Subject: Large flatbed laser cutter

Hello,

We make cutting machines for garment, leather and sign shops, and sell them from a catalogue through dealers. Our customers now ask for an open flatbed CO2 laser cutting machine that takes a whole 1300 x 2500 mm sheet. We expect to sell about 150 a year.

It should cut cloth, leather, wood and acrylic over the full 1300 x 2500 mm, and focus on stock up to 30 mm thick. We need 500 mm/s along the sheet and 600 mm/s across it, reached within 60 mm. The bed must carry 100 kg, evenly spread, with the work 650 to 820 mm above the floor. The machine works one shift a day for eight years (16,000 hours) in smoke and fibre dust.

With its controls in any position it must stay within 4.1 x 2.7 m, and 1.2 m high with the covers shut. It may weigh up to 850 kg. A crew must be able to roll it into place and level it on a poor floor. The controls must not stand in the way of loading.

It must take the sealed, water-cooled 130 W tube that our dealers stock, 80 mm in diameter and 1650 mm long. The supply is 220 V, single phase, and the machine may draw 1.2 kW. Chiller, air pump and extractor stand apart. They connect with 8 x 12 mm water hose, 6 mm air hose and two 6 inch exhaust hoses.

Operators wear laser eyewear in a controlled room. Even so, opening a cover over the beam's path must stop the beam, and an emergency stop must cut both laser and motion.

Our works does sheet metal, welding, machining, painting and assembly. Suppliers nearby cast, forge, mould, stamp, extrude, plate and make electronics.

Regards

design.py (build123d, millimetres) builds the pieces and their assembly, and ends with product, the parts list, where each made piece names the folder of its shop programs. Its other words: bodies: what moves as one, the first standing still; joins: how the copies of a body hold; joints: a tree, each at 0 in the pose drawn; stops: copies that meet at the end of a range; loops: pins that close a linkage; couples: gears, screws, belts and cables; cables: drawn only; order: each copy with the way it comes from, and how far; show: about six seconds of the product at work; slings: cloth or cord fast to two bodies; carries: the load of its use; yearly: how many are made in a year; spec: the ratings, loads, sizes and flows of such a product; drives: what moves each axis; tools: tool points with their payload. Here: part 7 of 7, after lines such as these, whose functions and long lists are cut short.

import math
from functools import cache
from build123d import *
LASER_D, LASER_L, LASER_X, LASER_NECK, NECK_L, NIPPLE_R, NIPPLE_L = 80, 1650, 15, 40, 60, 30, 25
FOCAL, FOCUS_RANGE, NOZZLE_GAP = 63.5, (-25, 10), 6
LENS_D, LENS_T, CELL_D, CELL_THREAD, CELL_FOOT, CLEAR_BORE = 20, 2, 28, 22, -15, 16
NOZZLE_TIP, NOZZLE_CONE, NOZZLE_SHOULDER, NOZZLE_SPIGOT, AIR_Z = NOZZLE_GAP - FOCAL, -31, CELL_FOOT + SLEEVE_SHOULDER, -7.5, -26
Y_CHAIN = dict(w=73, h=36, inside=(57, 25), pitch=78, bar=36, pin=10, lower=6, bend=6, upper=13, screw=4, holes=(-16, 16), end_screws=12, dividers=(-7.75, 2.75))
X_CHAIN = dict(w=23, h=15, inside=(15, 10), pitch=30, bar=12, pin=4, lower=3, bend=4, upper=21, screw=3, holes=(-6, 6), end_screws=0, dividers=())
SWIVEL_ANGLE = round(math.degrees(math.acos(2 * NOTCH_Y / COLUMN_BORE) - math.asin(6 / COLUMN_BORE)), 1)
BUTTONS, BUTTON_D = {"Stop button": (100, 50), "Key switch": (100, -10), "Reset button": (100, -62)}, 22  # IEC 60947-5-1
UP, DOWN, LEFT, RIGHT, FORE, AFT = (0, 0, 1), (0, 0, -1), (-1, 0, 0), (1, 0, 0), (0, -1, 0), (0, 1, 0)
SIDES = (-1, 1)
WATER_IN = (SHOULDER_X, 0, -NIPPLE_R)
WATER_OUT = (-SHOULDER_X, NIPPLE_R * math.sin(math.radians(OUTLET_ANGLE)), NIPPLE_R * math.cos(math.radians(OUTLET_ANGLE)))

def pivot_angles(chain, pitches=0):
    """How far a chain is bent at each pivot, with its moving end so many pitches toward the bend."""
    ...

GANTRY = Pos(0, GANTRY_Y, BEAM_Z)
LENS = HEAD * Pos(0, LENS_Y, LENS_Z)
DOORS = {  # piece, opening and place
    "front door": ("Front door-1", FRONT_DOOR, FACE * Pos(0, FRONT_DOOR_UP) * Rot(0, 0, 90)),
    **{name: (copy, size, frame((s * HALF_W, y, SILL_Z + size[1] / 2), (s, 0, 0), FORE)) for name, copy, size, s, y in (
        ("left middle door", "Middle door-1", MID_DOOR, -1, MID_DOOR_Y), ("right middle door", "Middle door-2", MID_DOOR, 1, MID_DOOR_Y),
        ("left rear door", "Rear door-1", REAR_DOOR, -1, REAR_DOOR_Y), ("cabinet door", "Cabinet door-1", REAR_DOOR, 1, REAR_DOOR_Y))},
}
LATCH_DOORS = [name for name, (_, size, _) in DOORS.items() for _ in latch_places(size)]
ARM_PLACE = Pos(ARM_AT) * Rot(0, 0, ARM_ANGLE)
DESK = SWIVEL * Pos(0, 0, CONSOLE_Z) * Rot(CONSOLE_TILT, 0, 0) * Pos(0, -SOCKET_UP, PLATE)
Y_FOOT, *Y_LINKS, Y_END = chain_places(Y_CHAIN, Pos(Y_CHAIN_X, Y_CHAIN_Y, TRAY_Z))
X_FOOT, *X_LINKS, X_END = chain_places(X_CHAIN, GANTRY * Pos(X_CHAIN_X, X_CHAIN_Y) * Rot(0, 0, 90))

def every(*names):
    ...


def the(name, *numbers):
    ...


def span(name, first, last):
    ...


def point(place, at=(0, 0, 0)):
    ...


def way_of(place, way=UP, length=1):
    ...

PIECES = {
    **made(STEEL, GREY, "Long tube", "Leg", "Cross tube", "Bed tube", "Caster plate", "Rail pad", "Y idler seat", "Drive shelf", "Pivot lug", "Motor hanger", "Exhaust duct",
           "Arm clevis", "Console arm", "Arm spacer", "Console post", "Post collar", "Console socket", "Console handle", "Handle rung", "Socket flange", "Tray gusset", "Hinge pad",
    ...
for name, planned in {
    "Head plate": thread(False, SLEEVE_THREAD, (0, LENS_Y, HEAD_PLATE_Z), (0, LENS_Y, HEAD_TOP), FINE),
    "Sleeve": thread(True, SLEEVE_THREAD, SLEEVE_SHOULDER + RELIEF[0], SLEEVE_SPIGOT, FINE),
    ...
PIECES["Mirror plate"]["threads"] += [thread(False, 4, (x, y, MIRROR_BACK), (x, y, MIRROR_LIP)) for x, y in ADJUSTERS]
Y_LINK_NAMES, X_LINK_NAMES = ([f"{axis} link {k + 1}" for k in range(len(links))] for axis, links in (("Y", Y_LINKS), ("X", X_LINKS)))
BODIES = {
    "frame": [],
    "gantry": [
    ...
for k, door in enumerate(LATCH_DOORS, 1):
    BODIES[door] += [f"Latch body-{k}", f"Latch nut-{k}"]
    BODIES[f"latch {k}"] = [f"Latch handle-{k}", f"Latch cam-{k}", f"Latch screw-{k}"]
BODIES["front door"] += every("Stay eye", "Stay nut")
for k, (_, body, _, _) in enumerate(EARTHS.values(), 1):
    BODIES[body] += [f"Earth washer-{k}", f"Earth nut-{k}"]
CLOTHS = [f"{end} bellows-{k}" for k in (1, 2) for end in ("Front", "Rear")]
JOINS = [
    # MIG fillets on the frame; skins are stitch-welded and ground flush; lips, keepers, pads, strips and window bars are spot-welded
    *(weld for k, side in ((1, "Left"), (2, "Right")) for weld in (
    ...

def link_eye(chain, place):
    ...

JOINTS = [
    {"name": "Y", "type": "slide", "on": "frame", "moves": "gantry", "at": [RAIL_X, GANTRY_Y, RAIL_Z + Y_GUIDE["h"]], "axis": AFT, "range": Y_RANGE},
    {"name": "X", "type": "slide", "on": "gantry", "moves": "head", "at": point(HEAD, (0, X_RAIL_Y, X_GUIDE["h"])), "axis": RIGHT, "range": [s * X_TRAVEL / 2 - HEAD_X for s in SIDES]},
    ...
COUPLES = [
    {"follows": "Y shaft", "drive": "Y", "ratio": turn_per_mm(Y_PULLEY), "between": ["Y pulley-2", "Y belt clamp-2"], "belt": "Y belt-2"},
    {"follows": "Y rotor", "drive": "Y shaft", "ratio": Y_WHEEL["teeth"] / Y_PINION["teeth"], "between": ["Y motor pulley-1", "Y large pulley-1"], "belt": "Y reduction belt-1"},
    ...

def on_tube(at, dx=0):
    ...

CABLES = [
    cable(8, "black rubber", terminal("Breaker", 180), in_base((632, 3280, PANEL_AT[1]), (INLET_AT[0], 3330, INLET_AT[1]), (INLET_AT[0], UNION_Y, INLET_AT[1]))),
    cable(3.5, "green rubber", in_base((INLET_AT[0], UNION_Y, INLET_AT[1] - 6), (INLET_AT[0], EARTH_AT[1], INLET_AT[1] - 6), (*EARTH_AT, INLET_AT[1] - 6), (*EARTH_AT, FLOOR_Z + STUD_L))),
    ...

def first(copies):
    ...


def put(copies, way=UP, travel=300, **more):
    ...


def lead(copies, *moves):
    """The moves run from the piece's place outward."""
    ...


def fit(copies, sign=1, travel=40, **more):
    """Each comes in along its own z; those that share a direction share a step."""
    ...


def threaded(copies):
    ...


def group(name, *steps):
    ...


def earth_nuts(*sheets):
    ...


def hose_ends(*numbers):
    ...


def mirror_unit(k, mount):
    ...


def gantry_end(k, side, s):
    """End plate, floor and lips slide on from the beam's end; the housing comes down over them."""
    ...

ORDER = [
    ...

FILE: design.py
    *put("X chain foot-1"), *put("X chain end-1", AFT, 150), *(step for part in every("X chain link") for step in threaded(part)), *fit(every("X chain screw"), 1, 20),
    # tube and mirrors
    *put(every("Saddle foot")), *fit(every("Shelf screw")),
    *group("X home", first("Sensor bracket-1"), fit("Home switch-2", -1), fit(the("Home switch nut", 3, 4), 1, 60)), *put("@X home"), *fit(every("Sensor bracket screw")),
    *put(every("Tube saddle")), *fit(every("Saddle screw")),
    *group("tube", first("Laser tube-1"), put("Saddle pad-1", LEFT, 500), put("Saddle pad-2", RIGHT, 500), hose_ends(1, 2)), *put("@tube"), *put(every("Saddle cap")), *fit(every("Saddle cap screw")),
    *put(every("Mirror foot")), *fit(every("Mirror foot washer")), *fit(every("Mirror foot screw")), *put(every("Mirror post")),
    *mirror_unit(1, "Mirror block-1"), *put("@mount 1"), *mirror_unit(2, "Mirror block-2"), *put("@mount 2"), *fit(every("Post washer")), *fit(every("Post bolt"), 1, 110),
    # console
    *group("arm", first("Console arm-1"), put("Arm cap-1", way_of(ARM_PLACE, FORE), 30), put("Console post-1"), put("Post collar-1", UP, 100), fit(every("Arm spacer"), 1, 60),
           put("Arm grommet-1", way_of(ARM_PLACE, AFT), 30)),
    *put("@arm", RIGHT, 150), *put(every("Arm shim"), RIGHT, 60), *fit(every("Arm bolt"), 1, 80), *fit(every("Arm nut")),
    *(step for k, s in zip((1, 2), SIDES) for step in group(f"handle {k}", first(f"Console handle-{k}"), fit(the("Handle rung", 2 * k - 1, 2 * k), -1))),
    *group("console face", first("Console face-1"), fit(every("Keypad", "Panel meter", *BUTTONS), 1, 60), fit(every("Face nut")[4:] + every("Button nut"), 1, 50)),
    *group("console case", first("Console case-1"), put(every("Handle strip"), way_of(DESK, DOWN), 60), put("@console face", way_of(DESK, DOWN), 100), fit(every("Face screw")), fit(span("Face nut", 1, 4)),
           earth_nuts("Console case-1"), fit("USB socket-1"), lead("Fitting nut-5", way_of(DESK, AFT, 22), way_of(DESK, DOWN, 100)),
           put("@handle 1", way_of(DESK, LEFT), 100), put("@handle 2", way_of(DESK, RIGHT), 100), fit(every("Rung screw"), 1, 15)),
    *group("console", first("Console back-1"), fit("Socket flange-1", -1), put("Console socket-1", DOWN, 40), fit("Socket grommet-1"), earth_nuts("Console back-1"),
           put("@console case", way_of(DESK), 60), fit(every("Console screw"), 1, 15), fit(every("Swivel screw", "Swivel stop screw"))),
    *put("@console"), *fit(every("Handle plug"), 1, 20),
    # housings, chain, hood and lids
    *gantry_end(1, "Left", -1), *gantry_end(2, "Right", 1), *fit(every("End plate screw", "Housing floor screw")),
    *put(every("Beam end cover"), DOWN, 60), *fit(every("End cover screw")),
    *group("chain tray", first("Chain tray-1"), earth_nuts("Chain tray-1")), *put("@chain tray", RIGHT), *fit(every("Tray screw")), *put("Y chain foot-1", UP, 50), *put("Y chain end-1", RIGHT, 100),
    *(step for part in every("Y chain link") for step in threaded(part)),  # the links come joined as one chain

    *fit(every("Chain foot screw", "Chain end screw"), 1, 20),
    *group("hood back", first("Hood back-1"), fit(span("Hinge pad", 1, 3)), earth_nuts("Hood back-1")), *put("@hood back"),
    *put("@Left housing"), *put("@Right housing"), *fit("Housing plug-1"), *fit(every("Hood back screw")),
    *group("hood", first("Hood-1"), fit(every("Window bar") + span("Hinge pad", 4, 6)), earth_nuts("Hood-1"), fit(["Window-1", *the("Lid magnet", 1, 5)]), fit(every("Window strip")), fit(every("Window screw"))),
    *put("@hood", (0, -1, 1), 200),
    *group("rear lid", first("Rear lid-1"), fit([*span("Hinge pad", 10, 12), "Lid magnet-2"]), fit("Lid strip-1", -1), fit("Bow handle-1"), fit(the("Bow handle screw", 1, 2))),
    *put("@rear lid"),
    *(step for k in range(1, 7) for step in put([f"Hinge base-{k}", f"Hinge leaf-{k}"], UP, 30)), *fit(every("Hinge screw")),
    *put("Service panel-1", AFT), *fit(every("Service panel screw")), *fit(every("Warning label", "Laser label"), 1, 10),
]


def rolled(chain, names, pitches, furthest):
    """The links that pass the bend roll on; the rest follow the moving end."""
    rolling = range(1, chain["lower"] + chain["bend"] + 1 + math.ceil(furthest / 2))
    now, drawn = pivot_angles(chain, pitches), pivot_angles(chain)
    return {names[n]: round(now[n] - drawn[n], 3) for n in rolling}


def cut_through(*points, speed=500):
    steps, (far_x, far_y) = [], map(max, zip(*points))
    for (x0, y0), (x1, y1) in zip(points, points[1:]):
        count = max(abs(x1 - x0), abs(y1 - y0))
        seconds = round(math.hypot((x1 - x0) * X_CHAIN["pitch"], (y1 - y0) * Y_CHAIN["pitch"]) / count / speed, 3)
        for k in range(1, count + 1):
            x, y = x0 + (x1 - x0) * k // count, y0 + (y1 - y0) * k // count
            links = {**rolled(X_CHAIN, X_LINK_NAMES, x, far_x), **rolled(Y_CHAIN, Y_LINK_NAMES, y, far_y)}
            steps.append({"move": {"X": -x * X_CHAIN["pitch"], "Y": y * Y_CHAIN["pitch"], **links}, "seconds": seconds, "steady": True})
    return steps


product = {
    "name": "Flatbed CO2 laser cutter 1325",
    "yearly": 150,
    "pieces": PIECES,
    "bodies": BODIES,
    "joins": JOINS,
    "joints": JOINTS,
    "loops": [{"between": [Y_LINK_NAMES[-1], "gantry"], **link_eye(Y_CHAIN, Y_END)}, {"between": [X_LINK_NAMES[-1], "head"], **link_eye(X_CHAIN, X_END)}],
    "couples": COUPLES,
    "stops": [
        {"joint": "focus", "at": FOCUS_RANGE[0], "between": ["Focus thumb screw-1", "Lens tube-1"]},
        {"joint": "focus", "at": FOCUS_RANGE[1], "between": ["Sleeve-1", "Lens tube-1"]},
        *({"joint": "console", "at": s * SWIVEL_ANGLE, "between": ["Swivel stop screw-1", "Console post-1"]} for s in SIDES),
        {"joint": "hood", "at": 0, "between": ["Hood-1", "Right lip-1"]},
        {"joint": "rear lid", "at": 0, "between": ["Rear lid-1", "Rear panel-1"]},
        *({"joint": f"drawer {k}", "at": 0, "between": [f"Scrap drawer-{k}", f"Drawer guide-{k}"]} for k in (1, 2)),
        *({"joint": name, "at": 0, "between": [copy, f"Keeper-{LATCH_DOORS.index(name) + 1}"]} for name, (copy, _, _) in DOORS.items()),
    ],
    "slings": [[cloth, "frame", "gantry"] for cloth in CLOTHS],
    # At full speed the motors give 2 and 0.5 N m; through 3:1 at 90% that is 339 N on the Y belts and 94 N on the X belt.
    "drives": [
        {"joint": "Y", "by": ["Y stator-1", "Y rotor-1"], "rated": 300, "peak": 900, "speed": 500, "brake": False},
        {"joint": "X", "by": ["X stator-1", "X rotor-1"], "rated": 90, "peak": 270, "speed": 600, "brake": False},
    ],
    "tools": [{"on": "Nozzle-1", "at": point(LENS, (0, 0, NOZZLE_TIP)), "payload_kg": 0}],  # the head touches nothing; the bed carries the work
    "carries": [{"on": every("Bed slat"), "newtons": 1000}],
    "cables": CABLES,
    "order": ORDER,
    "show": [
        {"move": {"focus": -20}, "seconds": 0.4},
        *cut_through((0, 0), (0, -8), (24, -8), (24, 3), (18, 9), (0, 9), (0, 0)),
        {"move": {"hood": 110, "focus": 0}, "seconds": 0.8},
    ],
    "spec": {
        "grams": 720000,
        "volts": 220,
        "watts": 1200,
        "flows": [
            {"of": "air", "bar": 1, "in": point(LENS, (CELL_D / 2 + 11, 0, AIR_Z + 15)), "out": point(LENS, (0, 0, NOZZLE_TIP + 1)), "bore": 2},
            {"of": "water", "bar": 0.5, "in": point(GANTRY, on_tube(WATER_IN, NIPPLE_L - 2)), "out": point(GANTRY, on_tube(WATER_OUT, 2 - NIPPLE_L)), "bore": 4},
        ],
        "mates": [["Y stator-1", "NEMA 34"], ["X stator-1", "NEMA 23"]],
    },
}
